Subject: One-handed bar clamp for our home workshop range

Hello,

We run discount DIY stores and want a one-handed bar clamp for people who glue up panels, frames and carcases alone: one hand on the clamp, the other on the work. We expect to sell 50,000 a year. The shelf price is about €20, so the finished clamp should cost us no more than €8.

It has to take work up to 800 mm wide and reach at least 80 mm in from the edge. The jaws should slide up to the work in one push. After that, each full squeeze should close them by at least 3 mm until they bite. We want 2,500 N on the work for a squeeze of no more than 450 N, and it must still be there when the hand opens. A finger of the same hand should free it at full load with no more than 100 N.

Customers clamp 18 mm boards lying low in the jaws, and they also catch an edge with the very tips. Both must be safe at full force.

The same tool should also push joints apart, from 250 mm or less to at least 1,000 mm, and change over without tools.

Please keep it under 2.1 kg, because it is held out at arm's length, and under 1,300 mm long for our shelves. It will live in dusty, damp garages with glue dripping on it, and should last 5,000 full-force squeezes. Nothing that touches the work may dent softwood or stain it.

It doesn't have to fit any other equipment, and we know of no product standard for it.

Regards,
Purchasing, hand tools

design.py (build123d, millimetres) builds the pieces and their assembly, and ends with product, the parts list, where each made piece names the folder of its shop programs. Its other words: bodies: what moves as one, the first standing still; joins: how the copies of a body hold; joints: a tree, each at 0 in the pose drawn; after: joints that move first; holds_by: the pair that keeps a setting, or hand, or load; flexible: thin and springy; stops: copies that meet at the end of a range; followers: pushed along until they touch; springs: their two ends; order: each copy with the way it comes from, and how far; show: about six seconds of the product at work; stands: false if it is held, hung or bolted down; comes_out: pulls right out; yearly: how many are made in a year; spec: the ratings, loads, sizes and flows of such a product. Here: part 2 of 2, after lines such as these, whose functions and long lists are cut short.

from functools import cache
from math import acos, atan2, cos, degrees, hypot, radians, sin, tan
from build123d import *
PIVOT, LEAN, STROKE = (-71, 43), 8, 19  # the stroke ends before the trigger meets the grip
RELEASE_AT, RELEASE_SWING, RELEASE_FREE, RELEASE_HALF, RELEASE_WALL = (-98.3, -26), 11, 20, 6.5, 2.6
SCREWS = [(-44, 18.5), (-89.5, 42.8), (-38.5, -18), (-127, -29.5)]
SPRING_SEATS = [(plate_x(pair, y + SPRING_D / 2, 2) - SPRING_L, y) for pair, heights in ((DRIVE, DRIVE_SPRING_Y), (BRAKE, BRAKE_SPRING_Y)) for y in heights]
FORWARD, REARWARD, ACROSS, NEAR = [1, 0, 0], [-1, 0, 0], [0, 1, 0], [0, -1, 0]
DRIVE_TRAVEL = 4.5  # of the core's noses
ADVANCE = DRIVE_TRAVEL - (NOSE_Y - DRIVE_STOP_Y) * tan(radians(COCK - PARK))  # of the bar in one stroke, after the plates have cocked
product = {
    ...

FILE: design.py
    # Strap, end jaw and knob are moulded in place on the housing, the nut and the screw, and come from no side
    "order": [
        {"put": ["Housing-1"]},
        {"put": ["Grip strap-1"], "from": REARWARD, "travel": 30},
        *[{"put": [f"Brake plate-{k}"], "from": NEAR, "travel": 30} for k in (1, 2)],
        {"put": ["Release lever-1"], "path": [[0.5, 0, 0], [0, 0, -18], [120, 0, 0]]},
        {"group": "trigger", "steps": [
            {"put": ["Trigger core-1"]},
            {"put": ["Trigger-1"], "from": [cos(radians(LEAN)), 0, sin(radians(LEAN))], "travel": 25},
            {"put": ["Trigger pin-1", "Trigger pin-2"], "from": NEAR, "travel": 25}]},
        {"put": ["@trigger"], "from": [sin(radians(LEAN)), 0, -cos(radians(LEAN))], "travel": 100},
        {"put": ["Pivot pin-1", "Fulcrum pin-1", "Release pin-1"], "from": NEAR, "travel": 30},
        *[{"put": [f"Drive plate-{k}"], "from": NEAR, "travel": 30} for k in (1, 2)],
        {"put": ["Bar-1"], "from": REARWARD, "travel": 220},
        {"put": [*[f"Plate spring-{k + 1}" for k in range(len(SPRING_SEATS))], "Release spring-1"], "from": NEAR, "travel": 25},
        {"put": ["Cover-1"], "from": NEAR, "travel": 20},
        {"put": [f"Cover screw-{k + 1}" for k in range(len(SCREWS))], "from": ACROSS, "travel": 30},
        {"put": ["Stop pin-1", "Stop pin-2"], "from": NEAR, "travel": 15},
        {"put": ["Spacer-1"], "from": FORWARD, "travel": 100},
        {"put": ["Spacer-2"], "from": FORWARD, "travel": 80},
        {"put": ["Pad-1"], "from": FORWARD, "travel": 15},
        {"group": "end jaw", "steps": [
            {"put": ["Nut-1"]},
            {"put": ["End jaw-1"], "from": NEAR, "travel": 15},
            {"put": ["Pad-2"], "from": REARWARD, "travel": 15}]},
        {"put": ["@end jaw"], "from": FORWARD, "travel": 75},
        {"group": "knob", "steps": [
            {"put": ["Knob screw-1"]},
            {"put": ["Knob-1"], "from": NEAR, "travel": 15},
            {"put": ["Knob cap-1"], "from": NEAR, "travel": 20}]},
        {"put": ["@knob"], "from": NEAR, "travel": 30},
    ],
    "show": [
        {"move": {"release": RELEASE_SWING}, "seconds": 0.4},
        {"move": {"bar": 480}, "seconds": 1.2},
        {"move": {"release": 0}, "seconds": 0.3},
        {"move": {"bar": 3 * ADVANCE}, "seconds": 1.2},
        *[step for left in (2, 1, 0) for step in (
            {"move": {"trigger": STROKE, "bar": left * ADVANCE}, "seconds": 0.6},
            {"move": {"trigger": 0}, "seconds": 0.4})],
    ],
    "spec": {
        "size": [1135, None, None],
        "grams": 1800,
        # 2500 N at the pads asks 3100 N of the noses, with the drag of the bar's guides and the springs; the bar moves ADVANCE of this travel
        "work": [{"drive": "trigger", "by": "hand", "out": "drive", "travel": DRIVE_TRAVEL, "newtons": 3100}],
        "loads": [{"on": "Pad-1", "newtons": 2500, "way": REARWARD}, {"on": "Pad-2", "newtons": 2500, "way": FORWARD}],
    },
}
